Our dealers' customers are small job shops that cut both flat sheet and tube, and have room and money for one machine, not two.
Please design an open fiber laser cutting machine for sheet and tube. We plan 200 a year.

1. Sheet: 3,000 x 1,500 mm, up to 700 kg, lowered by crane or pushed on from the front. Working height below 900 mm.
2. Tube: 20 to 160 mm across, up to 3 m long and 80 kg, cut all round. It must turn at 60 rpm and feed at 50 m/min or more.
3. Rapid moves over the sheet: at least 70 m/min, with 5 m/s² in both directions.
4. Cut parts within 0.2 mm over 1 m.
5. Floor space 5.5 x 4.0 m and height 2.2 m, with all moving parts included. Mass up to 4.5 t. Taken apart with hand tools, it must pass a gate 2.5 m wide.
6. It uses the 1.5 kW source that we already buy: 495 x 440 x 175 mm, 45 kg, water-cooled, QBH plug. Its fiber may bend to a radius of 100 mm in motion and 50 mm at rest.
7. Site services: 380 V three-phase at 63 A, oxygen, nitrogen, compressed air, chiller water, and an extractor of 1,800 m³/h on a 180 mm duct. Chiller and extractor stand apart.
8. The customer screens the area and supplies an interlock contact. A stop must end laser emission at once and remove motor torque within 0.5 s.
9. Two shifts a day among sparks, slag and fume. Slag must come out without unloading the sheet.
10. Factory cost aim: USD 40,000, source included. We are a steel fabricator with a machining bay and no foundry. Dies and moulds may cost USD 15,000 in all.

---

x runs across the bed from its middle, y back from the front face, z up from the floor; sizes are in mm.

**One head for two kinds of work**

1. **One source and one head serve both stations.** A second head and source would break the cost aim. The tube axis therefore lies beside the sheet table, at x = -1,400 and z = 530, and the head travels from x = -1,420 to 750.

2. **The table is fixed.** A pallet changer needs another table length of over 3 m behind a 4.7 m machine, against 5.5 m allowed. For crane loading the gantry runs to the rear and the carriage parks over the tube side. The beam's front bellows then stand at y = 3,571, behind a sheet that ends at about 3,412.

3. **The beam overhangs its left rail.** The alternative is a rail outside the tube bed, near x = -1,900.
   - Carriage and head are estimated at 60 kg, or 600 N. The beam's outer box has about 14 x 10⁶ mm⁴.
   - Overhanging by 575 on rails 1,690 apart, it bends 600 x 575² x 2,265 / (3 x 69,000 x 14 x 10⁶) = 0.16 mm.
   - Spanning 2,745, it would bend 600 x 2,745³ / (48 x 69,000 x 14 x 10⁶) = 0.27 mm, and the outer rail would block tube loading.

4. **The tube bed is a separate weldment**, tied to the main bed by four M8 screws. The main bed is 2,090 wide over its tie lugs and passes the gate. The beam is held on its seats by twelve screws and two dowels, and comes off for transport.

**Moving the gantry without skewing it**

5. **Racks drive Y and X.** A 32 mm ball screw 3.4 m long would whirl near 370 rpm; 70 m/min at a lead of 20 needs 3,500. A 2,000 rpm servo, a 5:1 reducer and a pinion that rolls 200 a turn give 80 m/min.

6. **Y has a motor on each side.** With one on the right, the carriage alone would twist the gantry by 60 kg x 5 m/s² x 2.37 m = 710 N m, on blocks 320 apart.
   - Each 7.2 N m motor gives 7.2 x 5 x 0.95 / 0.0318 = 1,075 N, and three times that at peak.
   - At full overhang the left motor sees 1.25 times the carriage, 75 kg. Even with the whole 200 kg gantry added, 3,220 / 275 = 11.7 m/s² before rotor inertia.
   - X has 4.8 N m and 715 N: 715 / 60 = 12 m/s².
   - Each side has its own home sensor, which squares the beam.

7. **The beam is a 6061-T6 extrusion.** A 140 x 140 x 5 steel tube would be at least as stiff, but needs pads welded on, stress relief and heavy milling. The extrusion carries its lands for rails and rack, and needs 0.5 of stock milled off. It takes the one die we pay for.

8. **Z is a 16 x 10 ball screw with a 400 W servo.** It gives 720 N against about 150 N of slide weight. The screw can run back under that weight, so the motor has a brake. The nozzle travels from z = 540, the top of a 20 mm tube, to 860.

**Holding and turning the tube**

9. **Two chucks, driven alike.** The front one has roller jaws, so the tube slides through while it turns; the rear one grips and feeds. Gears of 160:30 and 96:18 have the same ratio, so both motors follow one command. Behind 5:1 reducers they give 75 rpm and about 115 N m. The front chuck should reach speed in about half a second (estimate).

10. **The front motor stands 285 from the tube axis.** The rear chuck, 130 in radius, can pass beside it, which shortens the uncut tail.

11. **Two ribs back the rear headstock.** The jaw face lies 360 ahead of the plate. The tube's full weight there, plus the chuck, makes 785 x 0.36 + 373 x 0.234 = 370 N m. A bare 15 mm plate, 380 wide and free for 112 below the bearing, would tilt 0.0018 rad, or 0.66 mm at the jaws. The ribs are 110 deep at the foot and 300 high.

**Slag, fume and the fiber**

12. **Slats rest loose in three carriers.** If the middle carrier takes 5/8 of 7,000 N over 3 m, its 770 bay sees 108,000 N mm. The web left under the slots is 55 x 4, so 108,000 / 2,017 = 54 MPa.

13. **Four hoppers, each with its own dampers.** The extractor moves 0.5 m³/s. Through the whole table, 4.4 m², that is 0.11 m/s; through one hopper it is 0.45 m/s. Four drawers slide out under the right skirt with the sheet in place.

14. **Bellows cover the Y and X guides.** A pump in the hood oils Y, X and Z. The tube carriage has a grease nipple behind a hole in its cowl; its rails are bare and rely on the blocks' wipers.

15. **Drag chains suit the fiber.** The tightest loop, on X, has a radius of 120. The fiber lies on its outside and bends to 125 or more; fixed bends are 65.

**Making 200 a year**

- **Beds:** S235 hollow section, sawn and welded. Rail pads carry 5 of stock, and are milled after stress relief.
- **Covers:** mostly 2 mm DC01, laser-cut, folded and powder coated. Long skins have slots of 5.5 x 9.5, because a welded frame wanders more than round holes allow.
- **Slats, hoppers, drawers:** laser-cut S235, only oiled, since hot slag burns paint. At 11,200 slats a year laser cutting still needs no die.
- **Beam:** rail seats, shoulders and their tapped holes share set-ups on the portal mill.
- **Carriage and Z parts:** mainly milled 6061-T6 plate.
- **End seats, pedestal, headstock:** welded S235, machined afterwards.
- **Ring gears and spindle:** C45, turned; the gears are hobbed.
- **Bought:** guides, racks, servos, reducers, chucks, bearings, head, chains, bellows, valves and switchgear. Rails are ordered with any two holes within 0.5 of their distance.

**Assembly and service**

1. Level the bed; fit Y rails, blocks and racks.
2. Fit dampers, source, valves, transformer, hoppers and the electrical panel.
3. Hang nose, skins and tail.
4. Bolt on the tube bed; fit its rails and both chucks, and align them on a test bar.
5. Set the end seats and drives, then the beam. Two dowels fix it on the right; the left seat follows its rail before tightening.
6. Fit carriage, Z screw and head; lay chains, cables and hoses; close bellows and hood.
7. Mount the screen arm and the post of the left stop button, and drop in the slats.

The source is reached through a side door, the electrics through the fascia. The cowl's back comes off for the rear motors' plugs.

**Check against the brief**

| Need | Verdict |
|---|---|
| Sheet size | Met: y = 412 to 3,462, x to 750. The right edge has no overtravel, so lay the sheet slightly left. |
| 700 kg; height | Met for a resting sheet, 54 MPa in the carrier against a yield of 235; slats at 770, balls at 775. Pushing a heavy sheet on is missed: the side balls, at x = ±780, lie outside a 1,500 sheet, so it slides over the slats, and at a friction of 0.2 drags with 0.2 x 7,000 = 1,400 N. Ball bars between the slats, raised by air for loading, must carry it; their load and cost, and the load on the balls in the nose, are to be worked out, and pushing is to be tested |
| Tube | Size met: jaws open 19.5 to 166, length up to 3,468; on a 20 mm tube the nozzle has only its cutting gap left to move down, so a sagging one is to be tested. 60 rpm and 50 m/min met by drive rating, which gives 75 rpm and 80 m/min; 80 kg missed in loading until rests carry it (see below), and to be tested in the chucks |
| 70 m/min, 5 m/s² | Speed met, 80; acceleration met by calculation, to be tested |
| 0.2 mm over 1 m | Not shown. The racks are drawn with 0.2 of backlash, the whole allowance, and the chuck gears with 0.4: set the mesh closer in the motor plates' slots, add up what is left with the rack and reducer errors, then test cut parts |
| Space | Length met: 4.70 m, or about 5.0 with the screen swung out and the tube feed's chain at its rear end. Height met: about 1.95 m with the head raised. Width met: 3.48 m in work, or 3.6 with the screen. A slag drawer in one piece would take about 4.2 m when drawn right out, so it parts beside its hopper, and its empty front 0.43 m is lifted off first: 4.2 - 0.43 = 3.77 m. The drawer's own end has no grip hole, so that it holds back the slag; draw it 0.25 m past the skirt before the front comes off, and then hold it by its sides |
| Mass | Met by estimate, 3.5 to 3.9 t; weigh the first machine |
| Gate | Met: main bed 2.12 m over tie lugs and stop button, or 2.24 m with its cable tray on |
| Source and fiber | Met: 125 moving, 65 fixed |
| Services | Met: 63 A breaker, about 14 kW estimated; 180 duct socket |
| Stop | Emission ends at once, torque after 0.2 s; to be timed |
| Slag; two shifts | Slag removal met; fume capture at the sheet, wear and grease intervals to be tested. Nothing draws fume from the tube cut yet: it needs a hood and a duct to the extractor, with their air flow worked out |
| Cost and tooling | Not costed: price the parts list against USD 40,000 and the die against 15,000 before release. One source and head, a fixed table, one die and bought drives serve it. |

Trade-offs we accept, and one hazard that we don't:

- Each tube leaves a tail of about 470 mm when it is cut with the gantry at its front end.
- A 3 m tube only just fits between the chucks, so its nose goes into the front one first. Until both grip, up to 80 kg could drop: rests on the tube bed must carry it, and fold clear of the sled. Still to be worked out are their hinges, which must lie flat in the 48 between deck and sled plate, their height for each tube, and a switch that holds the sled while one is up.
- The raised nozzle clears the front chuck by 8 mm.
- The stop button at the front right is out of reach from the tube side, so a second one, wired in series, stands on a post at the front left, at z = 920. The beam stays 185 behind the post, or 133 with its buffers squeezed. The site's interlock must still guard the tube side.
- The Y and X chains share a section but not a bend radius, and must not be swapped.
- A Y buffer takes 225 J, or 253 kg at full speed. The left side comes close to that, so it needs a crash test, and a larger buffer if that side, weighed and with its rotor's share added, exceeds it.

The model that follows has neither the tube rests, the ball bars nor the tube's fume hood yet, and its release waits for all three: the rests tried with 80 kg, the bars with a 700 kg sheet, the hood on a tube being cut.

design.py (build123d, millimetres) builds the pieces and their assembly, and ends with product, the parts list, where each made piece names the folder of its shop programs. Part 1 of 7:

FILE: design.py
"""Open fiber laser cutter for sheet (3000 x 1500) and tube (20 to 160), with one head for both stations.

x runs across the bed from its middle, y along it from the front face, z up from the floor. A pair of numbers is a span.
"""

import math
from collections import namedtuple
from functools import cache, wraps

from build123d import *


def about(middle, size):
    return middle - size / 2, middle + size / 2


def onward(start, size):
    return tuple(sorted((start, start + size)))


def sided(span, side):
    return tuple(sorted(side * v for v in span))


def mid(span):
    return sum(span) / 2


def row(first, pitch, count):
    return [first + k * pitch for k in range(count)]


def circle(radius, count, first=0):
    return [(radius * math.cos(math.radians(a)), radius * math.sin(math.radians(a))) for a in row(first, 360 / count, count)]


# ---------------------------------------------------------------- sizes

SIDES = (1, -1)
UP, DOWN, RIGHT, LEFT, BACK, FRONT = (0, 0, 1), (0, 0, -1), (1, 0, 0), (-1, 0, 0), (0, 1, 0), (0, -1, 0)

Y_RANGE, X_RANGE, Z_RANGE = (0, 3050), (-20, 2150), (-140, 180)
FOCUS_RANGE, FEED_RANGE, JAW_OPENING = (-12, 10), (-520, 2480), (19.5, 166)
ARM_RANGE, SCREEN_RANGE = (-50, 10), (-20, 40)

# Sheet and plate
THIN, SHEET, STOUT, HEAVY, WALL, BRACKET, GUSSET, PLATE = 1.5, 2, 3, 4, 5, 6, 10, 15
LEAD_IN, DOWEL, DOWEL_TIGHT, DOWEL_SLIP, SMALL_BUSH, LARGE_BUSH = 0.5, (8, 24), 7.97, 8.02, 14, 24
WASHER, LUG, FLAT, SQUEEZE, WAY_R = 1.6, 2, 0.5, 0.25, 8
SEAT_STOCK, SOLE_STOCK = 5, 3  # what is milled off a weldment's seats, and off the pedestal's sole
SLOT_TRAVEL = 4  # long sheets are screwed to the welded frame in slots that are so much longer than wide

# Outside of the bed
HALF, LENGTH, TOP, SKIRT, CORNER = 1000, 4450, 750, 105, 50
NOSE, TAIL, SKIN_TOP = 365, 4355, 680
FRONT_OPENING_X, FRONT_OPENING_Z = (-938, 938), (130, 665)
FASCIA_X, FASCIA_Z = (-936, 936), (132, 635)
INSET_Z, INSET_TAIL_Z, INSET_SLOPE_X, INSET_END_X = (165, 585), 218, (-835, -95), 838
VENT, VENT_HOLE, VENTS = 204, 177, {1: (205, 512), -1: (175, 340)}
STOP_BUTTON, RESET_BUTTON, MAIN_SWITCH, USB_Y, USB_Z, PANEL_HOLE = (135, 705), (150, 660), (173, 642), (116, 188), 380, 22.5
KNOCKOUT, KNOCKOUT_D, KNOCKOUT_SLIT, KNOCKOUT_TAB = (2210, 232), 170, 2, 4  # the tabs in degrees
DOOR_Y, DOOR_Z, LOCK, HINGE_Z, HINGE_X = (3747, 4240), (184, 475), (3783, 328), (240, 420), 1006.5
LOCK_GRIP, HINGE_HOLES = 32, [(25, -12), (25, 12)]
EXHAUST_Z, EXHAUST_D, ROLLED_SEAM = 495, 186, 0.1  # its bore of 180 is the socket for an EN 1506 duct nipple with a lip seal; the seam in degrees
SERVICE_X, SERVICE_Z, SERVICE_Y = (668, 810), (190, 336), 4430
COUPLINGS = [(x, z) for z in (230, 296) for x in (706, 772)]
BALL_HEIGHT, BALL_HOLES, BALL_ROWS = 25, 48, (85, 240)
FRONT_BALLS = [(x, BALL_ROWS[0]) for x in row(-570, 380, 4)] + [(x, BALL_ROWS[1]) for x in row(-760, 380, 5)]
SIDE_BALLS = [(s * 780, y) for s in SIDES for y in row(1240, 485, 5)]
REAR_DECK_Y, REAR_DECK_PITCH = (3535, 3943), 410

# Bed frame
FRAME_X, FRAME_Y = (818, HALF - SHEET), (NOSE + WALL, TAIL - WALL)
SILL_Z, GIRDER_Z, MEMBER = (90, 190), (460, 640), 100
GIRDER_WALL, MEMBER_WALL = 10, 8
BAY = 770
CROSS_Y = row(420, BAY, 5)
BAY_Y = [y + BAY / 2 for y in CROSS_Y[:-1]]
TIE_Y = (*CROSS_Y[::2], 4300)
TRAY_POST_Y = (970, CROSS_Y[2], CROSS_Y[4])
PLAIN_POSTS = [(1, CROSS_Y[3])] + [(-1, y) for y in (CROSS_Y[0], *TRAY_POST_Y, CROSS_Y[3], TIE_Y[3])]
FEET = [(s * 945, y) for s in SIDES for y in (430, 1960, 3480, 4290)]
FOOT_LENGTH, FOOT_SOLE, FOOT_TOP, FOOT_Z = 120, 95, 80, 20
FLOOR_PLATE, FOOT_HEXAGON, FOOT_THREAD, FOOT_STUD, STUD_WAY = 8, 8, 16, 50, 20  # a foot levels 4 down and 20 up with its lock nut full
WIRE_X, WIRE_Z, WIRE_WINDOW, FLOOR_WAY = 762, 405, (112, 106), (88, 110)
TROUGH_Y, TROUGH_WAY_Y, TROUGH_WALL = (440, CROSS_Y[2]), 1080, 42
TROUGH_RUNS = [(WIRE_X, 353), (-WIRE_X, 353), (-WIRE_X, SILL_Z[1])]
BED_TIE_X, BED_TIE_Y = -1050, (1200, 4000)

# Table, hoppers and fume ducts
TABLE_X, TABLE_FOOT_X = (757, 797), 720
SLAT_Y, SLAT_Z, SLAT_TEETH, TOOTH, TOOTH_DEPTH = row(400, 56, 56), (695, 770), 43, 35, 26
CARRIER_X, CARRIER_FOOT, CARRIER_TOP, SLOT_PLAY = row(-660, 660, 3), 40, 730, 0.6
HOPPER_PLAY, HOPPER_X, HOPPER_RIM_X, HOPPER_MOUTH = 3, 440, (716, 750), 122
HOPPER_HALF, HOPPER_LIP = (BAY - MEMBER) / 2 - HOPPER_PLAY, BAY / 2 - 2
HOPPER_Z, HOPPER_THROAT, HOPPER_KNEE, HOPPER_RIM_Z = (87, 690), 120, 360, GIRDER_Z[1] + HEAVY + STOUT
DUCT_X, DUCT_Z, DAMPER_D, DAMPER_TOP, DAMPER_LENGTH, DAMPER_SEAL = (545, 655), (190, 340), 120, 388, 95, 10
PLENUM_Y, PLENUM_TOP = (3600, 3750), 610
DUCT_Y = (FRAME_Y[0], PLENUM_Y[0])
DRAWER_X, DRAWER_Z, DRAWER_HALF = (-444, 880), (50, 84), 125
DRAWER_PART, DRAWER_HOOK_Y, DRAWER_HOOK_Z = HOPPER_X + STOUT + SHEET, 113, 75  # where a drawer's empty front hooks on

# Ball guides: rail, its screws, then the block and its holes
Guide = namedtuple("Guide", "width height pitch screw bore sink block_width block_length steel top under holes block_screw thread")
HG30 = Guide(28, 26, 80, 8, 9, 12, 60, 97, 70, 45, 6, 40, 8, 10)
HG25 = Guide(23, 22, 60, 6, 7, 9, 48, 84, 58, 40, 5.5, 35, 6, 8)
HG15 = Guide(15, 15, 60, 4, 4.5, 5.3, 34, 61, 39.4, 28, 4.3, 26, 4, 5)
SWITCH, SWITCH_HOLES, SWITCH_SINK, SWITCH_GAP, OVERRUN, HOME = (12, 36, 32), (-6, 6), 8, 3, 2, 48
SWITCH_SPACER = (SWITCH[0], 24, 18)  # brings the sensors of Z level with its blocks
INDEX_SENSOR, INDEX_EAR, INDEX_HOLE = (12, 19, 22), (16, 4), 14  # barrel, nose and tail; the ear's reach and thickness; the hole in a ring gear that it finds

# Past its travel each axis trips a limit and brakes for so far; then a steel striker meets a buffer, which gives half its length
Y_BRAKING, X_BRAKING, FEED_BRAKING = 22, 7, 32
Y_STRIKER, X_STRIKER, FEED_STRIKER = (40, 80, 40), (40, 40, 37), (40, PLATE, 34)
STOP, STOP_BOLTS, STOP_GRIP, BUFFER, BUFFER_STUD, BUFFER_Z = (25, 48, 38), (21, 38), 27, (30, 45), (6, 8), 23
Y_STOP, Y_BUFFER, Y_BUFFER_STUD, Y_BUFFER_Z = (30, 70, 70), (40, 60), (8, 10), 48
Z_BUFFER = (28, 12)

# Metering distributors, and the holes by which their lines pass a plate to a block's oil port or over a rack
DISTRIBUTOR, DISTRIBUTOR_HOLES, DISTRIBUTOR_GRIP, OUTLET_Z, OIL_HOLE = (60, 16, 14), (-24, 24), 9, 10, 6.5


def widened(span, more, travel=(0, 0)):
    """A span with so much more at each end, and with all that it sweeps in its travel."""
    return tuple(end + t + s * more for end, t, s in zip(span, travel, (-1, 1)))


def trips(span, travel, more=0):
    """The middles of an axis's low limit, home and high limit sensors: steel reaches a limit just past the travel."""
    low, high = widened(span, more + OVERRUN, travel)
    return low, low + HOME, high


def oil_port(guide):
    """From the middle of a block to the port in its end cap."""
    return (guide.steel + guide.block_length) / 4


def beside(guide):
    return guide.block_width / 2 + SWITCH_GAP + SWITCH[0] / 2


# Rack stage, shared by Y, X and the tube feed
RACK_MODULE, RACK_TEETH, RACK_SIDE, RACK_HOLE, PINION_TEETH, PINION_TURN = 2, 75, 24, 14, 30, 200
RACK_PITCH = PINION_TURN / PINION_TEETH
RACK_LENGTH = RACK_TEETH * RACK_PITCH
RACK_HOLES = row(RACK_LENGTH / 8, RACK_LENGTH / 4, 4)
PINION_R = PINION_TURN / 2 / math.pi
HELIX = math.acos(math.pi * RACK_MODULE / RACK_PITCH)
PINION_Z, PINION_WAY, SHAFT, RETAINER, RATIO = (-45, -21), 80, 22, 32, 5
MOTOR_PLATE, MOTOR_PLATE_SLOTS, PILOT = (100, 175, 12), [(x, y) for x in (-30, 30) for y in (-75, 75)], 80
SERVO_Z, SERVO_SIDE, LARGE_SERVO, SMALL_SERVO = 120, 130, 167, 147
PLUG_X, PLUG_Y, PLUG_DROP = (-22, 22), -85, 70

# Y axis
PAD_Y, Y_PAD_TOP, Y_RAIL_X, Y_RAIL, Y_BLOCK_Y = (530, 4150), 665, 845, (540, 4140), (655, 975)
Y_MOTOR, Y_STRIKER_X, Y_STRIKER_Y, Y_OIL_Y = (915, 938), 913, (598, 1065), (800, 832)

# Gantry
SEAT_X, SEAT_Y = (802, 998), (595, 1030)
SEAT_Z = onward(Y_PAD_TOP + HG30.top, PLATE)
RISER_X, RISER_Y, CAP_Y = (807, 987), (600, 780), (558, 790)
SHIELD_Y, SHIELD_Z = (370, 520), (754, 850)  # the front edges and heights of its lower and upper flange
CHEEK_WINDOW_Y, CHEEK_WINDOW_TOP = (825, 935), 742
DRIVE_COVER_Y, DRIVE_COVER_Z = (755, 1080), (860, 1025)
BEAM_X, BEAM_Y, BEAM_Z, BEAM_FOOT_Y, BEAM_FOOT = (-1850, 984), (590, 728), (875, 1012), (560, 752), 12
BEAM_WALL, BEAM_CORE, BEAM_RIB, BEAM_BOLT_Y = 10, 56, 7, (572, 741)
BEAM_STOCK, SOLE_LAND, SOLE_RELIEF = 0.5, 30, 2  # what is milled off the straightened extrusion, and the two strips it stands on
END_PLATE, END_PLATE_Y, END_COVER_Z = 10, (530, 750), (869, 1100)
LEFT_COVER_X, LEFT_COVER_Y = (-1875, -1780), (505, 769)
RIGHT_COVER_X, RIGHT_COVER_Y, RIGHT_COVER_FOOT, RIGHT_COVER_CORNER = 895, (515, 800), 851, 25
X_TRAY_X, X_TRAY_Y, X_TRAY_Z, X_TRAY_WALL_X = (-1700, 1003), (803, 932), (1040, 1102), -1035
X_BRACKET_X, TRAY_WAY_X, LONG_WAY, X_TRAY_BUSH = (-1600, -1080, -170, 740), (-345, 870), (88, 190), (976, 1060)
ELBOW_X, ELBOW_Y, ELBOW_Z, ELBOW_R = (1003, 1140), (750, 797), (879, 945), 100
Y_TRAY_X, Y_TRAY_Y, Y_TRAY_Z, Y_TRAY_STEP = (1008, 1142), (492, 3729), (367, 461), (2073, 425)
TRAY_WINDOW_Y, TRAY_WINDOW_Z, TRAY_WINDOW = (2400, 3640), 428, (140, 56)
Y_BELLOWS_X, Y_BELLOWS_Z, X_BELLOWS_Y, X_BELLOWS_Z, BELLOWS_END = (800, 1000), (682, TOP), (521, 765), (872, 1092), 3
# A fold opens to twice its depth less 8 and shuts to 2.5. With the buffers squeezed the bellows of Y are 173 to 3372 long, and those of X 101 to 2526
Y_PLEAT, Y_FOLDS = 30, 65
X_PLEAT, LEFT_FOLDS, RIGHT_FOLDS = 35, 42, 38  # few and deep, so that they stack inside the right end cover

# X axis
FRONT_RAIL, TOP_RAIL, X_RAIL = (585, 935), (607, 1020), (-1560, 900)
X_MOTOR_Y, X_RACK_Z, FRONT_BLOCK, TOP_BLOCK = 673, 1030, 52, 60
X_STRIKER_Y, X_STRIKER_SPAN, X_OIL_Y = 667, 164, (578, 554)
RAIL_LAND, RACK_LAND, SHOULDER, UNDERCUT = 34, 20, 5, 1.5
TOP_SHOULDER, FRONT_SHOULDER = TOP_RAIL[0] + HG25.width / 2, FRONT_RAIL[1] - HG25.width / 2
BEAM_SEATS = [("-Y", TOP_SHOULDER, (TOP_RAIL[1] + UNDERCUT, TOP_RAIL[1] + SHOULDER)), ("+Z", TOP_RAIL[1], (BEAM_Y[0], TOP_SHOULDER - UNDERCUT)),  # the way each faces, its level and its span
              ("+Z", FRONT_SHOULDER, (FRONT_RAIL[0] - SHOULDER, FRONT_RAIL[0] - UNDERCUT)), ("-Y", FRONT_RAIL[0], (FRONT_SHOULDER + UNDERCUT, FRONT_RAIL[1] + RAIL_LAND / 2)),
              ("+Z", X_RACK_Z, onward(BEAM_Y[1], -RACK_LAND)), *[("-Z", BEAM_Z[0], onward(y, s * SOLE_LAND)) for y, s in zip(BEAM_FOOT_Y, SIDES)]]

# Carriage and Z axis
HEAD_X, HEAD_Y, NOZZLE_Z = -1400, 412, 680
CARRIAGE_X = about(HEAD_X, 207)
BASE_Y, BASE_Z = onward(FRONT_RAIL[0] - HG25.top, -PLATE), (875, 1355)
SADDLE_Y, SADDLE_Z = (BASE_Y[1], 790), onward(TOP_RAIL[1] + HG25.top, PLATE)
WEB_X, WEB, WEB_SIDE = 95, 12, 145
SCREW_Y, Z_RAIL_X, RIB, Z_BLOCK_Z, SCREW_D, SCREW_LEAD = 505, 52, 20, (1057, 1133), 15.9, 10
FOOT_BEARING_Z, THRUST_BEARING_Z, COUPLING_Z = (875, 895), (1302, 1327), (1342, 1386)
Z_MOUNT_Z, Z_MOUNT_Y, Z_SERVO_LENGTH, Z_PILOT, Z_PLUG_Z = (BASE_Z[1], 1395), (470, BASE_Y[1]), 175, 50, 1490
HEAD_PLATE_Y, HEAD_PLATE_Z = onward(SCREW_Y - HG15.top, -PLATE), (755, 1164)
SPACER_Y = onward(HEAD_PLATE_Y[0], -PLATE)
NUT_BRACKET_Z, NUT_D, Z_OIL_Z = (1056, 1096), 28, 1020
HEAD_Z, HEAD_EAR_Z, LENS_Z, PLUG_LOCK_Z, FIBER_PLUG_Z = (755, 1010), (870, 970), 830, 1037, 1170
HEAD_PORTS = [(HEAD_X + dx, HEAD_Y + dy) for dx in (-27, 27) for dy in (-26, 26)]
PLUG_WATER_Z = (1058, 1122)
HOOD_Y, HOOD_TOP, HOOD_CHIN, HOOD_HEEL, HOOD_FACE, HOOD_SEAM = (345, 1045), 1540, 963, 1115, 176, 380
POST_Y, OIL_WAY, OIL_FILLER, OIL_FILLER_D, OIL_TANK_Z = 938, (HEAD_X + 96, 705), (HEAD_X, 993), 30, (1250, 1395)

# Tube station
TUBE_X, TUBE_Z, TUBE_D, TUBE_Y = HEAD_X, 530, 108, (450, 1400)
TUBE_BED_Y, TUBE_BED_Z, TUBE_BEAM_X, TUBE_BEAM = (620, 4695), (70, 250), 240, 120
TUBE_DECK, TUBE_DECK_FLANGE = 1140, 30  # three panels
TUBE_TIE_Y = [800, *row(TUBE_BED_Y[1] - TUBE_BEAM / 2, -TUBE_DECK, 4)[::-1]]
TUBE_FEET = [(TUBE_X + s * TUBE_BEAM_X, y) for s in SIDES for y in (690, 1935, 3320, 4630)]
STOP_POST_X, STOP_POST_Y, STOP_POST_Z, STOP_POST_WIDTH = onward(TUBE_X - TUBE_BEAM_X - TUBE_BEAM / 2, -PLATE), (240, 760), (110, 980), 80
STATION_AT, STATION_HOLES, STATION_EAR = (280, 920), [(-27, -44), (27, 44)], 4
FEED_RAIL_X, FEED_RAIL, FEED_PAD_Y, FEED_PAD_TOP, FEED_BLOCK_Y = 255, (1120, 4580), (735, 4695), 260, (1730, 2008)
FEED_PAD_EDGE, FEED_STRIKER_Y, FEED_OIL_Y = 285, (1670, 2069), (2192, 1975)
FEED_STOP_X, RAIL_PLAY = 272, 1  # the buffers lie half beside the rails, where the strikers reach down past them
SLED_X, SLED_Y = about(TUBE_X, 602), (1668, 2205)
FEED_MOTOR, BAFFLE_Y, COWL_LUG, COWL_LUG_Z = (TUBE_X + 158, 2080), SLED_Y[0], 30, (340, 580)
HEADSTOCK_RIB_X, HEADSTOCK_RIB = 112, (110, 300)
SLED_Z = onward(FEED_PAD_TOP + HG25.top, PLATE)
COWL_Y, COWL_Z, COWL_STEP_Y, COWL_STEP_X, COWL_STEP_Z, COWL_R = (1660, 2215), (285, 690), 1930, (TUBE_X + 40, TUBE_X + 130), 625, 35
PEDESTAL_Y, PEDESTAL_R, PEDESTAL_FOOT_Y, PEDESTAL_BOLT_X, HEADSTOCK_Y = (770, 785), 262, (735, 865), 268, (1760, 1775)
SOLE, GUSSET_X, GUSSET_SIDES = 12, 210, (70, 100)
SOLE_Z = onward(FEED_PAD_TOP, SOLE)
DRUM_Y, DRUM_R, DRUM_OPENING, ROLLER_Y, ROLLER_D = (595, 730), 322, 227, (680, 630), 40
CHUCK_MODULE, FRONT_TEETH, REAR_TEETH, GEAR_WIDTH, BACKLASH = 3, (160, 30), (96, 18), 34, 0.2
Ring = namedtuple("Ring", "bore inner_holes race outer_holes outside count index")
FRONT_RING, REAR_RING, RING_WIDTH = Ring(280, 295, 318, 340, 355, 24, 212), Ring(130, 145, 168, 190, 205, 12, 123), 25.4  # XSU 080318 and 080168
RING_SEAT, SEAT_PLAY, REGISTER, REGISTER_PLAY, AIR_SPIGOT = 3, 0.15, 28, 0.04, 4  # an outer ring sits in a recess; one register centres chuck, gear and inner ring
SPINDLE_Y, SPINDLE_D, SPINDLE_BORE, SPINDLE_FLANGE = (1510, 1720), 130, 70, 168
CHAIN_BOX_X, CHAIN_BOX_Y, CHAIN_BOX_Z = (-1852, SLED_X[0] - SHEET), (1975, COWL_Y[1]), (470, 550)
FEED_TRAY_X, FEED_TRAY_Y, FEED_TRAY_Z, FEED_TRAY_RIM, FEED_LID_Y, FEED_LID_Z = (-1852, -1700), (2730, TUBE_BED_Y[1]), (81, 175), 111, 3045, 138
FEED_LEAD_Y, COWL_WAY_AT, COWL_WAY = 2820, (2016, 499), (70, 50)
CART_X, CART_Y, CART_Z = (-1670, -1085), (150, 540), (68, 395)
CASTOR_HOLES = [(-22, -22), (22, 22)]
CASTORS = [(x, y) for x in about(mid(CART_X), 510) for y in about(mid(CART_Y), 290)]

# Monitor arm
ARM_Y, ARM_Z, PIVOT_X, KNUCKLE_Z, COLUMN_X, ARM_LEAD_Z = CROSS_Y[0], 300, 1052, 262, 1420, 222
ARM_SECTION, ARM_X, COLUMN_Z = (60, 40), (1095, 1370), (350, 765)
SHELF_Y, SHELF_Z, SHELF_WIDTH = (190, 345), 808, 360
SCREEN, SCREEN_FOOT, SCREEN_LEAN = (295, 495, 25), (325, 875), 17
SCREEN_PLANE = Plane((COLUMN_X, *SCREEN_FOOT), RIGHT, FRONT).rotated((-SCREEN_LEAN, 0, 0))

# Electrical panel in the nose, and the shelf behind the service door
PANEL_Y, PANEL_X, PANEL_Z, DEVICE_Z, DIN_Z, DIN_X = 332, (-660, 660), (140, 730), (500, 680), 260, (-640, 430)
AMPLIFIER_X = dict(zip(("Y1", "Y2", "X", "Z", "feed", "rear", "front"), row(590, -100, 7)))
FOCUS_DRIVER_X, HEIGHT_CONTROL_X, COMPUTER_X, DEVICE_HOLES = -110, -210, -460, 200
BREAKER_X, BRANCH_X, CONTACTOR_X = -585, row(-515, 55, 5), row(-230, 60, 4)
RELAY_X, SUPPLY_X, FUSE_X, SERVO_BREAKER_X, TERMINAL_X = 10, 75, 130, 175, 310
BOARD, BOARD_AT, BOARD_HOLES, STANDOFF = (140, 80, 1.6), (520, 260), [(x, y) for x in (-65, 0, 65) for y in (-35, 35)], 12
SHELF_PLATE_Y, SHELF_TOP, BEARER, BEARER_Y = (3755, 4245), SILL_Z[1] + BRACKET, (40, 80), (3830, 4170)
SOURCE_X, SOURCE_Y, SOURCE_HEIGHT, AIR_INLET = (285, 780), (3775, 4215), 175, (-200, 230)
SOURCE_FEET_Y = about(mid(SOURCE_Y), 240)
OPTICS_WATER = [(400, 262), (450, 262)]
EARTH_TAB, EARTH_TAB_HOLE = (20, 26, WALL), 16
GAS_VALVES, GAS_REGULATOR, AIR_VALVES, TRANSFORMER, MAINS_BOX = (190, 3960), (150, 4205), (-200, 3960), (-470, 4100), (-750, 4100)

# Drag chains. The plane has its origin at the fixed pivot, x toward the bend and y toward the moving run
Link = namedtuple("Link", "pitch height width")
Chain = namedtuple("Chain", "joint on moves link count plane end sense")
LARGE_LINK, NARROW_LINK, FLAT_LINK, LINK_SWING, TONGUE = Link(62, 56, 115), Link(46, 42, 88), Link(50, 42, 115), 32, 25
Y_CHAIN = Chain("Y", "bed", "gantry", LARGE_LINK, 39, Plane((mid(Y_TRAY_X), 2130, 430), FRONT, LEFT), (1410, 480), -1)
X_CHAIN = Chain("X", "gantry", "carriage", LARGE_LINK, 26, Plane((-560, mid(X_TRAY_Y), 1070), LEFT, BACK), (970, 240), -1)
Z_CHAIN = Chain("Z", "carriage", "slide", NARROW_LINK, 22, Plane((HEAD_X, 810, 1545), UP, RIGHT), (-215, 384), 1)
FEED_CHAIN = Chain("tube feed", "bed", "sled", FLAT_LINK, 43, Plane((-1785, 3100, 105), BACK, RIGHT), (-980, 389), 1)
CHAINS = (Y_CHAIN, X_CHAIN, Z_CHAIN, FEED_CHAIN)

# ---------------------------------------------------------------- places


def facing(point, way, across=None):
    """A place whose z points along way."""
    return Plane(point, across or (BACK if abs(way[0]) == 1 else RIGHT), way).location


def turned_over(z):
    """From the right side of the bed to the left, by half a turn about the bed's middle at that height."""
    return Pos(0, 0, 2 * z) * Rot(0, 180, 0)


# A guide's place has z out of its seat, and y along the machine's axis from that axis's zero
Y_GUIDES = [Pos(s * Y_RAIL_X, 0, Y_PAD_TOP) for s in SIDES]
X_GUIDES = [facing((0, *FRONT_RAIL), FRONT, DOWN), facing((0, *TOP_RAIL), UP, FRONT)]
Z_GUIDES = [facing((HEAD_X + s * Z_RAIL_X, SCREW_Y, 0), FRONT) for s in SIDES]
FEED_GUIDES = [Pos(TUBE_X + s * FEED_RAIL_X, 0, FEED_PAD_TOP) for s in SIDES]
Y_BLOCKS = [g * Pos(0, y) for g in Y_GUIDES for y in Y_BLOCK_Y]
X_BLOCKS = [g * Pos(0, HEAD_X + s * dx) for g, dx in zip(X_GUIDES, (FRONT_BLOCK, TOP_BLOCK)) for s in SIDES]
Z_BLOCKS = [g * Pos(0, z) for g in Z_GUIDES for z in Z_BLOCK_Z]
FEED_BLOCKS = [g * Pos(0, y) for g in FEED_GUIDES for y in FEED_BLOCK_Y]

# A striker's place lies under its plate, on the face that strikes (the sled's on either face); a stop's on the face that carries the buffer. In both, y points into the metal
Y_STRIKERS = [Pos(s * Y_STRIKER_X, y, SEAT_Z[0]) * Rot(0, 0, turn) for s in SIDES for y, turn in zip(Y_STRIKER_Y, (0, 180))]
X_STRIKERS = [Pos(x, X_STRIKER_Y, SADDLE_Z[0]) * Rot(0, 0, turn) for x, turn in zip(about(HEAD_X, X_STRIKER_SPAN), (-90, 90))]
FEED_STRIKERS = [Pos(TUBE_X + s * FEED_STOP_X, y - s * PLATE / 2, SLED_Z[0]) * Rot(0, 0, turn) for s, turn in zip(SIDES, (0, 180)) for y in widened(FEED_STRIKER_Y, -PLATE / 2)]
Y_STOPS = [Pos(s * Y_STRIKER_X, y, GIRDER_Z[1]) * Rot(0, 0, turn) for s in SIDES for y, turn in zip(widened(Y_STRIKER_Y, Y_BRAKING + Y_BUFFER[1], Y_RANGE), (180, 0))]
END_STOPS = [Pos(TUBE_X + s * FEED_STOP_X, y, FEED_PAD_TOP) * Rot(0, 0, turn) for s in SIDES for y, turn in zip(widened(FEED_STRIKER_Y, FEED_BRAKING + BUFFER[1], FEED_RANGE), (180, 0))]
END_STOPS += [Pos(x, X_STRIKER_Y, BEAM_Z[1]) * Rot(0, 0, turn) for x, turn in zip(widened(about(HEAD_X, X_STRIKER_SPAN), X_BRAKING + BUFFER[1], X_RANGE), (90, -90))]

# The strikers trip the sensors of Y, whose left side homes on one of its own to square the beam; the blocks trip the others
Y_SWITCHES = [Y_GUIDES[0] * Pos(beside(HG30), y) for y in trips(Y_STRIKER_Y, Y_RANGE)]
Y2_SWITCH = Y_GUIDES[1] * Pos(-beside(HG30), trips(Y_STRIKER_Y, Y_RANGE)[1])
FEED_SWITCHES = [FEED_GUIDES[1] * Pos(beside(HG25), y) for y in trips(FEED_BLOCK_Y, FEED_RANGE, HG25.steel / 2)[::2]]
X_SWITCHES = [X_GUIDES[0] * Pos(-beside(HG25), x, FRONT_RAIL[0] - BEAM_Y[0]) * Rot(0, 0, 180) for x in trips(about(HEAD_X, 2 * FRONT_BLOCK), X_RANGE, HG25.steel / 2)[::-1]]
Z_SPACERS = [facing((HEAD_X + Z_RAIL_X + beside(HG15), BASE_Y[0], z), FRONT, LEFT) for z in trips(Z_BLOCK_Z, Z_RANGE, HG15.steel / 2)[::-2]]
Z_SWITCHES = [p * Pos(0, 0, SWITCH_SPACER[2]) for p in Z_SPACERS]
INDEX_SENSORS = [facing((TUBE_X, y[1], TUBE_Z - ring.index), BACK) for y, ring in ((PEDESTAL_Y, FRONT_RING), (HEADSTOCK_Y, REAR_RING))]

# A drive's place lies on the plate that carries it, with z toward the motor and x toward the rack or ring gear; the plugs are turned away from the plate's screws
Drive = namedtuple("Drive", "name joint on place plugs length ratio")
FRONT_MESH = CHUCK_MODULE * sum(FRONT_TEETH) / 2 * math.cos(math.radians(45))
REAR_MESH = CHUCK_MODULE * sum(REAR_TEETH) / 2
ROLL = 360 / PINION_TURN
DRIVES = [
    Drive("Y1", "Y", "gantry", facing((*Y_MOTOR, SEAT_Z[1]), UP), -90, LARGE_SERVO, -ROLL),
    Drive("Y2", "Y", "gantry", facing((-Y_MOTOR[0], Y_MOTOR[1], SEAT_Z[1]), UP, LEFT), -90, LARGE_SERVO, ROLL),
    Drive("X", "X", "carriage", facing((HEAD_X, X_MOTOR_Y, SADDLE_Z[1]), UP, BACK), 90, SMALL_SERVO, ROLL),
    Drive("feed", "tube feed", "sled", facing((*FEED_MOTOR, SLED_Z[1]), UP), -90, SMALL_SERVO, -ROLL),
    Drive("front", "front chuck", "bed", facing((TUBE_X + FRONT_MESH, PEDESTAL_Y[1], TUBE_Z + FRONT_MESH), BACK, (-1, 0, -1)), 90, SMALL_SERVO, -FRONT_TEETH[0] / FRONT_TEETH[1]),
    Drive("rear", "rear chuck", "sled", facing((TUBE_X - REAR_MESH, HEADSTOCK_Y[1], TUBE_Z), BACK), 90, SMALL_SERVO, -REAR_TEETH[0] / REAR_TEETH[1]),
]
MOTORS = [d.place * Rot(0, 0, d.plugs) for d in DRIVES]
RACKS = [[d.place * Pos(PINION_R, y, mid(PINION_Z)) for y in row(-teeth * RACK_PITCH, RACK_LENGTH, count)] for d, teeth, count in zip(DRIVES, (36, 489, 347, 139), (7, 7, 5, 7))]
CHAIN_FEET = [c.plane.location * Pos(-c.link.pitch, 0) for c in CHAINS]
CHAIN_HEADS = [c.plane.location * Pos(*c.end) * Rot(0, 0, 180) for c in CHAINS]
BALLS = [Pos(x, y, TOP) for x, y in FRONT_BALLS] + [Pos(x, y, TOP) * Rot(0, 0, 90) for x, y in SIDE_BALLS]
BAY_HALVES = [Pos(0, y) * Rot(0, 0, turn) for y in BAY_Y for turn in (0, 180)]
DAMPERS = [p * facing((DUCT_X[0], 0, mid(DUCT_Z)), LEFT, FRONT) for p in BAY_HALVES]
TO_LEFT_SEAT, TO_LEFT_RISER = Pos(-sum(SEAT_X), 0), Pos(-sum(RISER_X), 0)
ROLLER_JAWS = [facing((TUBE_X, ROLLER_Y[k % 2], TUBE_Z), BACK) * Rot(0, 0, 90 * k) * Pos((TUBE_D + ROLLER_D) / 2, 0) for k in range(4)]
GRIP_JAWS = [facing((TUBE_X, TUBE_Y[1], TUBE_Z), BACK) * Rot(0, 0, 90 * k) * Pos(TUBE_D / 2, 0) for k in range(4)]
WALL_FITTINGS = [facing((HALF, *STOP_BUTTON), RIGHT), facing((-HALF, *MAIN_SWITCH), LEFT), facing((HALF, *LOCK), RIGHT), facing((HALF, *RESET_BUTTON), RIGHT)]
BEAM_DOWELS = [(876, y) for y in BEAM_BOLT_Y]  # both in the right truck; the left one follows its rail before it is screwed tight
PEDESTAL_DOWELS = [(TUBE_X + s * PEDESTAL_BOLT_X, mid(PEDESTAL_FOOT_Y)) for s in SIDES]
Y_SENSOR_LEADS = [(p.position.X, Y_PAD_TOP + 9) for p in (Y_SWITCHES[0], Y2_SWITCH)]
HOSE_COUPLINGS = [facing((x, y, z), BACK) for y, spots in ((SERVICE_Y, COUPLINGS), (TAIL, [*OPTICS_WATER, AIR_INLET])) for x, z in spots]  # oxygen, nitrogen, four of water, air
TROUGHS = [Pos(x, TROUGH_Y[1], z) * Rot(0, 0, turn) for x, z in TROUGH_RUNS for turn in (0, 180)]

DISTRIBUTORS = {"Y1": Pos(Y_RAIL_X, Y_OIL_Y[0], SEAT_Z[1]), "Y2": Pos(-Y_RAIL_X, Y_OIL_Y[0], SEAT_Z[1]), "X": Pos(HEAD_X, X_OIL_Y[0], SADDLE_Z[1]),
                "Z": facing((HEAD_X, HEAD_PLATE_Y[0], Z_OIL_Z), FRONT), "feed": Pos(TUBE_X, FEED_OIL_Y[0], SLED_Z[1])}
Y_OIL_HOLES = [(x, Y_OIL_Y[1]) for x in (*about(Y_RAIL_X, 14), Y_MOTOR[0] + PINION_R)]
X_OIL_HOLES = [(HEAD_X + s * (dx - oil_port(HG25)), y) for dx, y in ((TOP_BLOCK, TOP_RAIL[0]), (FRONT_BLOCK, X_OIL_Y[1])) for s in SIDES]
Z_OIL_HOLES = [(HEAD_X + s * Z_RAIL_X, z) for z in widened(Z_BLOCK_Z, -oil_port(HG15)) for s in SIDES] + [(HEAD_X, NUT_BRACKET_Z[1] + 4)]
FEED_OIL_HOLES = [(TUBE_X + s * FEED_RAIL_X, y) for y in widened(FEED_BLOCK_Y, -oil_port(HG25)) for s in SIDES] + [(FEED_MOTOR[0] + PINION_R, FEED_OIL_Y[1])]

# A cable way's place lies on the face that takes the lip of its edging
TROUGH_WAY = Pos(0, TROUGH_WAY_Y - TROUGH_Y[1], SHEET)
BULKHEAD_WAYS = [facing((s * WIRE_X, NOSE, WIRE_Z), FRONT) for s in SIDES]
SKIN_WAYS = [facing((HALF, y, TRAY_WINDOW_Z), RIGHT) for y in TRAY_WINDOW_Y]
TRAY_WAYS = [facing((x, 862, X_TRAY_Z[0] + SHEET), UP, BACK) for x in TRAY_WAY_X]
FEED_WAY, SLED_WAY = Pos(FEED_CHAIN.plane.origin.X, FEED_LEAD_Y + 10, FEED_TRAY_Z[0] + STOUT), facing((SLED_X[0], *COWL_WAY_AT), RIGHT)
BOARD_PLACE = facing((BOARD_AT[0], PANEL_Y + STOUT - STANDOFF, BOARD_AT[1]), FRONT)
STATION_PLACE = facing((STOP_POST_X[0], *STATION_AT), LEFT)

# ---------------------------------------------------------------- screws

THREAD_PITCH = {3: 0.5, 4: 0.7, 5: 0.8, 6: 1, 8: 1.25, 10: 1.5, 12: 1.75, 16: 2, 22: 1}
CLEARANCE = {3: 3.4, 4: 4.5, 5: 5.5, 6: 6.6, 8: 9, 10: 11, 12: 13}
CAP_HEAD = {3: 5.5, 4: 7, 5: 8.5, 6: 10, 8: 13, 10: 16}
BUTTON_HEAD = {4: 7.6, 5: 9.5, 6: 10.5}
CLINCH = {4: (5.4, 7.9, 2), 5: (6.4, 8.7, 2), 6: (8.7, 11, 4)}  # shank, body and height of a self-clinching nut
CAP, BUTTON, SEMS = "ISO4762", "ISO7380", "ISO10644"
Screws = namedtuple("Screws", "standard d length places body nut")
SCREWS = []


def screws(standard, d, length, heads, way=None, body="bed", nut=0):
    """Screws that go in together. Heads are places, or points with the way that the heads face; nut is the grip down to a clinch nut in thin sheet."""
    SCREWS.append(Screws(standard, d, length, [facing(p, way) if way else p for p in heads], body, nut))
    return SCREWS[-1]


def rail_holes(guide, span):
    count = round((span[1] - span[0]) / guide.pitch)
    return row(mid(span) - (count - 1) * guide.pitch / 2, guide.pitch, count)


def rail_screws(guide, places, span, length, body="bed"):
    return screws(CAP, guide.screw, length, [p * Pos(0, y, guide.height - guide.sink) for p in places for y in rail_holes(guide, span)], body=body)


def block_screws(guide, places, grip, length, body):
    return screws(CAP, guide.block_screw, length, [p * Pos(x, y, guide.top + grip) for p in places for x in about(0, guide.holes) for y in about(0, guide.holes)], body=body)


def rack_screws(places, body="bed"):
    return screws(CAP, 6, 30, [p * Pos(RACK_HOLE, y, 5) for p in places for y in RACK_HOLES], body=body)


def switch_screws(places, body="bed", length=30):
    return screws(CAP, 3, length, [p * Pos(0, y, SWITCH[2] - SWITCH_SINK) for p in places for y in SWITCH_HOLES], body=body)


def chain_screws(link, place, side, body, sheet):
    """side: -1 at the fixed end, whose tongue lies outside the loop, 1 at the moving end. sheet: 0 for a tapped plate."""
    x = link.pitch / 2 + side * (link.pitch / 2 + TONGUE)
    return screws(BUTTON, 5, 8 if sheet else 12, [place * facing((x, side * (link.height / 2 - 3), z), (0, -side, 0)) for z in about(0, link.width - 44)], body=body, nut=3 + sheet if sheet else 0)


def ring_holes(across, count=12):
    return [(TUBE_X + u, TUBE_Z + v) for u, v in circle(across / 2, count, 15)]


def ring_screws(length, across, y, way, body):
    return screws(CAP, 8, length, [(x, y, z) for x, z in ring_holes(across)], way, body)


def bellows_screws(y, way, body):
    return screws(BUTTON, 5, 10, [(s * x, y + way[1] * BELLOWS_END, mid(SEAT_Z)) for s in SIDES for x in about(mid(SEAT_X), 110)], way, body)


def beam_bellows_screws(x, way, body):
    return screws(BUTTON, 5, 12, [(x + way[0] * BELLOWS_END, y, z) for y, z in ((mid(BASE_Y), 935), (560, mid(SADDLE_Z)), (725, mid(SADDLE_Z)))], way, body)


def hood_screws(spots, d=4, length=6, nut=THIN + SHEET):
    return [screws(BUTTON, d, length, [(x + s * THIN, y, z) for y, z in spots], (s, 0, 0), "carriage", nut) for x, s in zip(CARRIAGE_X[::-1], SIDES)]


# Bed
SKIN_SCREWS = [screws(BUTTON, 5, 12, [(s * HALF, y, mid(z)) for y in row(560, 1020, 4) + [4300] for z in (SILL_Z, GIRDER_Z)], (s, 0, 0)) for s in SIDES]
NOSE_SCREWS = screws(BUTTON, 5, 10, [(s * 978, NOSE - SHEET, z) for s in SIDES for z in (140, 550, 660)], FRONT)
FASCIA_SCREWS = [screws(BUTTON, 4, 10, [(x, 0, z) for x in row(-900, 600, 4)], FRONT, nut=2 * SHEET + STOUT) for z in (147, 620)]
TAIL_LUG_Y, TAIL_LUG_Z = TAIL + 22, (180, 660)
TAIL_SCREWS = [screws(BUTTON, 5, 10, [(s * HALF, TAIL_LUG_Y, z) for z in TAIL_LUG_Z], (s, 0, 0)) for s in SIDES]
BALL_SCREWS = [screws(BUTTON, 4, length, [p * Pos(x, 0, THIN) for p in places for x in about(0, BALL_HOLES)], nut=nut)
               for places, length, nut in ((BALLS[:4], 10, THIN + 2 * STOUT), (BALLS[4:9], 8, THIN + STOUT), (BALLS[9:], 8, 0))]
REAR_DECK_SCREWS = screws(BUTTON, 4, 8, [(s * 781, y + dy, TOP + SHEET) for s in SIDES for y in about(mid(REAR_DECK_Y), 320) for dy in (0, REAR_DECK_PITCH)], UP)
TABLE_SCREWS = screws(CAP, 8, 16, [(s * 737, y, GIRDER_Z[1] + HEAVY) for s in SIDES for y in CROSS_Y], UP)
CARRIER_SCREWS = screws(CAP, 8, 16, [(x + 4, y, GIRDER_Z[1] + HEAVY) for x in CARRIER_X for y in CROSS_Y], UP)
HOPPER_SCREWS = screws(BUTTON, 5, 10, [p * Pos(737, y, HOPPER_RIM_Z) for p in BAY_HALVES for y in (-200, 200)])
DAMPER_HOLES = [(-56, -56), (56, 56)]
DAMPER_SCREWS = [screws(BUTTON, 5, 10, [p * Pos(u, v, 5) for p in DAMPERS[k::2] for u, v in DAMPER_HOLES]) for k in range(2)]
Y_TRAY_SCREWS = screws(CAP, 6, 16, [(HALF + BRACKET, y + dy, 335) for y in TRAY_POST_Y for dy in (-22, 22)], RIGHT)
TRAY_LID_SCREWS = screws(BUTTON, 4, 6, [(Y_TRAY_X[1] + SHEET, y, 449) for y in (2280, 3000, 3700)], RIGHT, nut=2 * SHEET)
HINGE_SCREWS = [screws(BUTTON, 4, length, [(HALF + 4, DOOR_Y[1] + s * dy, z + dz) for z in HINGE_Z for dy, dz in HINGE_HOLES], RIGHT, body, nut)
                for s, length, body, nut in ((1, 12, "bed", 0), (-1, 8, "door", 4 + SHEET))]
CAM_SCREW = screws(BUTTON, 4, 8, [(HALF - LOCK_GRIP - STOUT, *LOCK)], LEFT, "lock")
PANEL_SCREWS = screws(BUTTON, 5, 10, [(s * 680, NOSE - STOUT, z) for s in SIDES for z in (230, 420, 690)], FRONT)
DEVICE_SCREWS = screws(BUTTON, 5, 10, [(x, PANEL_Y - 4, z) for x in (*AMPLIFIER_X.values(), FOCUS_DRIVER_X, HEIGHT_CONTROL_X, COMPUTER_X) for z in about(mid(DEVICE_Z), DEVICE_HOLES)], FRONT, nut=4 + STOUT)
DIN_SCREWS = screws(BUTTON, 4, 6, [(x, PANEL_Y - 1, DIN_Z) for x in (DIN_X[0] + 10, -318, -17, DIN_X[1] - 10)], FRONT, nut=1 + STOUT)
BOARD_SCREWS = screws(CAP, 3, 8, [BOARD_PLACE * Pos(x, y, BOARD[2]) for x, y in BOARD_HOLES])
SOURCE_SCREWS = screws(CAP, 6, 12, [(x, y, SHELF_TOP + 5) for x in about(mid(SOURCE_X), 525) for y in SOURCE_FEET_Y], UP)
UNIT_FEET = {GAS_VALVES: 150, GAS_REGULATOR: 74, AIR_VALVES: 170, TRANSFORMER: 384, MAINS_BOX: 116}
UNIT_SCREWS = screws(CAP, 6, 12, [(x, at[1], SHELF_TOP + 5) for at, feet in UNIT_FEET.items() for x in about(at[0], feet)], UP)

# Guides, racks, drives and chains
Y_RAIL_SCREWS = rail_screws(HG30, Y_GUIDES, Y_RAIL, 25)
X_RAIL_SCREWS = [rail_screws(HG25, [g], X_RAIL, 25, "gantry") for g in X_GUIDES]
Z_RAIL_SCREWS = rail_screws(HG15, Z_GUIDES, BASE_Z, 20, "carriage")
FEED_RAIL_SCREWS = rail_screws(HG25, FEED_GUIDES, FEED_RAIL, 20)
Y_BLOCK_SCREWS = block_screws(HG30, Y_BLOCKS, 6.5, 16, "gantry")
FRONT_BLOCK_SCREWS = block_screws(HG25, X_BLOCKS[:2], PLATE, 22, "carriage")
TOP_BLOCK_SCREWS = block_screws(HG25, X_BLOCKS[2:], 8.7, 16, "carriage")
Z_BLOCK_SCREWS = block_screws(HG15, Z_BLOCKS, 11.7, 16, "slide")
FEED_BLOCK_SCREWS = block_screws(HG25, FEED_BLOCKS, PLATE, 22, "sled")
Y_RACK_SCREWS, X_RACK_SCREWS, FEED_RACK_SCREWS = rack_screws(RACKS[0] + RACKS[1]), rack_screws(RACKS[2], "gantry"), rack_screws(RACKS[3])
FEED_STOP_SCREWS, X_STOP_SCREWS = (screws(CAP, 8, length, [p * Pos(0, y, STOP_GRIP) for p in places for y in STOP_BOLTS], body=body)
                                   for places, length, body in ((END_STOPS[:4], 45, "bed"), (END_STOPS[4:], 40, "gantry")))
Y_STRIKER_SCREWS = [screws(CAP, 10, 50, [p * facing((0, y, -Y_STRIKER[2]), DOWN) for p in places for y in (47, 69)], body="gantry") for places in (Y_STRIKERS[:2], Y_STRIKERS[2:])]
X_STRIKER_SCREWS = screws(CAP, 8, 50, [p * facing((x, 24, -X_STRIKER[2]), DOWN) for p in X_STRIKERS for x in (-10, 10)], body="carriage")
FEED_STRIKER_SCREWS = screws(CAP, 6, 25, [p * Pos(x, FEED_STRIKER[1] / 2, PLATE) for p in FEED_STRIKERS for x in (-11, 11)], body="sled")
BED_SWITCH_SCREWS = switch_screws([*Y_SWITCHES, Y2_SWITCH, *FEED_SWITCHES])
X_SWITCH_SCREWS, Z_SWITCH_SCREWS = switch_screws(X_SWITCHES, "gantry"), switch_screws(Z_SWITCHES, "carriage", 50)
INDEX_SCREWS = [screws(BUTTON, 5, 12, [p * Pos(INDEX_EAR[0], 0, INDEX_EAR[1])], body=body) for p, body in zip(INDEX_SENSORS, ("bed", "sled"))]
DISTRIBUTOR_SCREWS = {name: screws(CAP, 4, 16, [place * Pos(x, 0, DISTRIBUTOR_GRIP) for x in DISTRIBUTOR_HOLES], body=body)
                      for (name, place), body in zip(DISTRIBUTORS.items(), ("gantry", "gantry", "carriage", "slide", "sled"))}
PINION_SCREWS = [screws(CAP, 8, 20, [d.place * facing((0, 0, PINION_Z[0] - HEAVY), DOWN)], body=f"{d.name} pinion") for d in DRIVES[:4]]
REDUCER_HOLES = circle(50, 4, 45)
REDUCER_SCREWS = [screws(CAP, 6, 16, [d.place * facing((x, y, 6.5), DOWN) for x, y in REDUCER_HOLES], body=d.on) for d in DRIVES]
MOTOR_PLATE_SCREWS = [screws(SEMS, 8, 25, [d.place * Pos(x, y, MOTOR_PLATE[2] + WASHER) for x, y in MOTOR_PLATE_SLOTS], body=d.on) for d in DRIVES]
CHAIN_FOOT_SCREWS = [chain_screws(c.link, p, -1, c.on, t) for c, p, t in zip(CHAINS, CHAIN_FEET, (STOUT, SHEET, STOUT, STOUT))]
CHAIN_HEAD_SCREWS = [chain_screws(c.link, p, 1, c.moves, t) for c, p, t in zip(CHAINS, CHAIN_HEADS, (STOUT, STOUT, 0, STOUT))]
Y_BELLOWS_SCREWS = [bellows_screws(FRAME_Y[0], BACK, "bed"), bellows_screws(SEAT_Y[0], FRONT, "gantry"), bellows_screws(SEAT_Y[1], BACK, "gantry"), bellows_screws(FRAME_Y[1], FRONT, "bed")]
X_BELLOWS_SCREWS = [beam_bellows_screws(BEAM_X[0], RIGHT, "gantry"), beam_bellows_screws(CARRIAGE_X[0], LEFT, "carriage"),
                    beam_bellows_screws(CARRIAGE_X[1], RIGHT, "carriage"), beam_bellows_screws(BEAM_X[1], LEFT, "gantry")]

# Gantry
BEAM_SCREWS = screws(CAP, 8, 25, [(s * x, y, BEAM_Z[0] + BEAM_FOOT) for s in SIDES for x in row(mid(SEAT_X) - 48, 48, 3) for y in BEAM_BOLT_Y], UP, "gantry")

END_PLATE_SCREWS = [screws(BUTTON, 6, 25, [(x + s * END_PLATE, y, z) for y in (601, 717) for z in (886, 1001)], (s, 0, 0), "gantry") for x, s in zip(BEAM_X[::-1], SIDES)]
END_COVER_SCREWS = screws(BUTTON, 5, 12, [(x + s * END_PLATE / 2, y, END_COVER_Z[1]) for x, s in zip(BEAM_X[::-1], SIDES) for y in (580, 700)], UP, "gantry")
DRIVE_COVER_SCREWS = [screws(BUTTON, 5, 10, [(x + s * SHEET - shift, y, BEAM_Z[0] - PLATE / 2) for shift in (0, sum(SEAT_X)) for y in (612, 772)], (s, 0, 0), "gantry") for x, s in zip(SEAT_X[::-1], SIDES)]
X_TRAY_SCREWS = screws(CAP, 6, 16, [(x + dx, BEAM_Y[1] + BRACKET, 1000) for x in X_BRACKET_X for dx in (-30, 30)], BACK, "gantry")
SHIELD_SCREWS = screws(BUTTON, 5, 10, [(s * x, RISER_Y[0] - SHEET, mid(SHIELD_Z)) for s in SIDES for x in about(mid(RISER_X), 120)], FRONT, "gantry")

# Carriage and slide
SADDLE_SCREWS = screws(CAP, 6, 30, [(HEAD_X + s * dx, BASE_Y[0], mid(SADDLE_Z)) for s in SIDES for dx in (34, 72)], FRONT, "carriage")
WEB_FRONT_SCREWS = screws(CAP, 6, 30, [(HEAD_X + s * WEB_X, BASE_Y[0], z) for s in SIDES for z in (1115, 1190)], FRONT, "carriage")
WEB_FOOT_SCREWS = screws(CAP, 6, 30, [(HEAD_X + s * WEB_X, y, SADDLE_Z[0]) for s in SIDES for y in (574, 660)], DOWN, "carriage")
SUPPORT_SCREWS = screws(CAP, 5, 40, [(HEAD_X + dx, BASE_Y[0] - 30, z) for z in (mid(FOOT_BEARING_Z), *about(mid(THRUST_BEARING_Z), 13)) for dx in (-23, 23)], FRONT, "carriage")  # BF12 and BK12
Z_MOUNT_SCREWS = screws(CAP, 6, 55, [(HEAD_X + s * Z_RAIL_X, 528, Z_MOUNT_Z[1]) for s in SIDES], UP, "carriage")
Z_SERVO_SCREWS = screws(CAP, 5, 16, [(HEAD_X + u, SCREW_Y + v, Z_MOUNT_Z[1] + 7) for u, v in circle(35, 4, 45)], UP, "carriage")
NUT_HOLES = [(HEAD_X + u, SCREW_Y + v) for u, v in circle(19, 8) if abs(u) > 1]
NUT_SCREWS = screws(CAP, 5, 20, [(*at, NUT_BRACKET_Z[1] + 10) for at in NUT_HOLES[:4]], UP, "slide")
NUT_BRACKET_SCREWS = screws(CAP, 5, 25, [(HEAD_X + dx, HEAD_PLATE_Y[0], z) for dx in (-18, 18) for z in about(mid(NUT_BRACKET_Z), 24)], FRONT, "slide")
MAST_SCREWS = screws(CAP, 6, 30, [(HEAD_X, SPACER_Y[0], z) for z in (1122, 1155)], FRONT, "slide")
HEAD_SCREWS = screws(CAP, 5, 35, [(HEAD_X + dx, SPACER_Y[0] - 8, z) for dx in (-45, 45) for z in HEAD_EAR_Z], FRONT, "slide")
POST_SCREWS = screws(CAP, 6, 16, [(HEAD_X + dx, 768, SADDLE_Z[1] + STOUT) for dx in (-70, 70)], UP, "carriage")
OIL_PUMP_SCREWS = screws(BUTTON, 5, 10, [(HEAD_X + dx, POST_Y + 4, 1410) for dx in (-40, 40)], BACK, "carriage", 4 + STOUT)
ROOF_SCREWS = screws(BUTTON, 4, 8, [(HEAD_X + dx, POST_Y + 20, HOOD_TOP) for dx in (-60, 60)], UP, "carriage", SHEET + STOUT)
HOOD_BASE_SCREWS = hood_screws([(mid(BASE_Y), 1150), (mid(BASE_Y), 1280)], 5, 12, 0)
HOOD_ROOF_SCREWS = hood_screws([(460, 1525), (980, 1525)])
HOOD_END_SCREWS = hood_screws([(397, 1000), (397, 1500), (1030, 1150), (1030, 1500)])

# Tube station
GEAR_Y = {FRONT_RING: onward(DRUM_Y[1], GEAR_WIDTH), REAR_RING: onward(SPINDLE_Y[1], GEAR_WIDTH)}
PEDESTAL_SCREWS = screws(CAP, 10, 30, [(TUBE_X + s * PEDESTAL_BOLT_X, y, SOLE_Z[1]) for s in SIDES for y in about(mid(PEDESTAL_FOOT_Y), 90)], UP)
FRONT_OUTER_SCREWS = ring_screws(60, FRONT_RING.outer_holes, PEDESTAL_Y[1] + 31, BACK, "bed")
FRONT_INNER_SCREWS = ring_screws(45, FRONT_RING.inner_holes, DRUM_Y[1] - 12, FRONT, "front chuck")
REAR_OUTER_SCREWS = ring_screws(40, REAR_RING.outer_holes, HEADSTOCK_Y[1] + 12, BACK, "sled")
REAR_INNER_SCREWS = ring_screws(45, REAR_RING.inner_holes, SPINDLE_Y[1] - PLATE, FRONT, "rear chuck")
REAR_CHUCK_SCREWS = screws(CAP, 10, 110, [(TUBE_X + u, TUBE_Y[1] + 16, TUBE_Z + v) for u, v in circle(50, 4, 45)], FRONT, "rear chuck")
DRUM_SCREWS = screws(BUTTON, 6, 12, [(TUBE_X + s * u, DRUM_Y[0], TUBE_Z + v) for s in SIDES for u in (220, 300) for v in (-42, 42)], FRONT, "front chuck")
COWL_SCREWS = [screws(BUTTON, 5, 10, [(x + s * SHEET, y, mid(SLED_Z)) for y in (1780, 2160)], (s, 0, 0), "sled") for x, s in zip(SLED_X[::-1], SIDES)]
COWL_LID_SCREWS = screws(BUTTON, 5, 8, [(x + s * COWL_LUG / 2, COWL_Y[1], z) for x, s in zip(SLED_X, SIDES) for z in about(mid(COWL_LUG_Z), 200)], BACK, "sled")
BAFFLE_SCREWS = screws(CAP, 6, 12, [(x, BAFFLE_Y + 22, SLED_Z[1] + STOUT) for x in about(TUBE_X, 300)], UP, "sled")
BED_TIE_SCREWS = screws(SEMS, 8, 20, [(BED_TIE_X, y + dy, SILL_Z[0] + GUSSET + WASHER) for y in BED_TIE_Y for dy in (-25, 25)], UP)
TUBE_DECK_SCREWS = screws(BUTTON, 5, 10, [(x, y, TUBE_BED_Z[1] + SHEET) for tie in TUBE_TIE_Y[1:-1] for y in widened(onward(tie, TUBE_DECK), -25) for x in about(TUBE_X, 240)], UP)
FEED_TRAY_SCREWS = screws(BUTTON, 6, 12, [(FEED_TRAY_X[1] - STOUT, y, FEED_TRAY_Z[1] - 15) for y in row(3170, 370, 5)], LEFT)
FEED_LID_SCREWS = screws(BUTTON, 6, 12, [(FEED_TRAY_X[1] - STOUT - SHEET, y, FEED_TRAY_Z[1] - 15) for y in (2770, 3000)], LEFT)
CASTOR_SCREWS = screws(BUTTON, 5, 16, [(x + u, y + v, CART_Z[0] + SHEET) for x, y in CASTORS for u, v in CASTOR_HOLES], UP)
STOP_POST_SCREWS = screws(CAP, 8, 25, [(STOP_POST_X[0], y, STOP_POST_Z[0] + STOP_POST_WIDTH / 2) for y in (655, 735)], LEFT)
STATION_SCREWS = screws(BUTTON, 5, 12, [STATION_PLACE * Pos(u, v, STATION_EAR) for u, v in STATION_HOLES])

# Monitor arm
WALL_HINGE_SCREWS = screws(CAP, 6, 16, [(HALF + 8, y, z) for y in about(ARM_Y, 70) for z in (205, 250)], RIGHT)
ARM_SCREWS = screws(BUTTON, 5, 12, [(x, ARM_Y + 27, z) for x, z in ((ARM_X[0] + 22, ARM_Z), (ARM_X[1] - 25, ARM_Z), (COLUMN_X, COLUMN_Z[0] + 25))], BACK, "arm", 7 + STOUT)
SWIVEL_SCREW = screws(BUTTON, 5, 10, [(COLUMN_X + ARM_SECTION[0] / 2, ARM_Y, COLUMN_Z[1] - 20)], RIGHT, "arm")
STAND_SCREWS = screws(CAP, 5, 25, [(COLUMN_X + u, ARM_Y + v, SHELF_Z + 2 * BRACKET) for u, v in circle(23, 4, 45)], UP, "screen")
VESA_SCREWS = screws(BUTTON, 4, 12, [SCREEN_PLANE.location * facing((u, v, -SCREEN[2] - BRACKET), DOWN) for u in about(0, 100) for v in about(SCREEN[1] / 2, 100)], body="screen")  # VESA 100

# Each earth lead has a lug and a screw of its own, on bare metal; x points along the lug. On a cover the screw goes into a welded tab, whose y points away from the sheet
EARTH_TABS = {"fascia": facing((880, SHEET + EARTH_TAB_HOLE, 250), DOWN, LEFT), "inset": facing((700, 2 * SHEET + EARTH_TAB_HOLE, 250), DOWN, LEFT),
              "door": facing((HALF - SHEET - EARTH_TAB_HOLE, 4120, 330), UP, BACK)}
EARTH_LUGS = {"frame": facing((-690, 3900, SHELF_TOP), UP, LEFT), "panel": facing((600, PANEL_Y, 200), FRONT, DOWN), "nose": facing((560, 260, SKIRT + SHEET), UP, LEFT),
              "tube bed": facing((TUBE_X + TUBE_BEAM_X - TUBE_BEAM / 2, 1122, 160), LEFT, DOWN), "gantry": facing((960, 800, SEAT_Z[1]), UP, LEFT),
              "carriage": facing((HEAD_X - 40, 740, SADDLE_Z[1]), UP, LEFT), "sled": facing((TUBE_X - 120, 2170, SLED_Z[1]), UP, LEFT),
              "post": facing((900, TIE_Y[-1] - MEMBER / 2, 290), FRONT), **EARTH_TABS}
EARTH_SCREWS = {name: screws(BUTTON, 6, 10, [place * Pos(0, 0, LUG)], body=name if name in ("gantry", "carriage", "sled", "door") else "bed", nut={"panel": LUG + STOUT, "nose": LUG + SHEET}.get(name, 0))
                for name, place in EARTH_LUGS.items()}

# ---------------------------------------------------------------- features

CUT, KEEP = Mode.SUBTRACT, Mode.INTERSECT
SKETCH_PLANES = {"x": Plane.YZ, "y": Plane.XZ, "z": Plane.XY}
AXES = {"x": Vector(RIGHT), "y": Vector(BACK), "z": Vector(UP)}
BELOW, ABOVE = (Align.CENTER, Align.CENTER, Align.MAX), (Align.CENTER, Align.CENTER, Align.MIN)
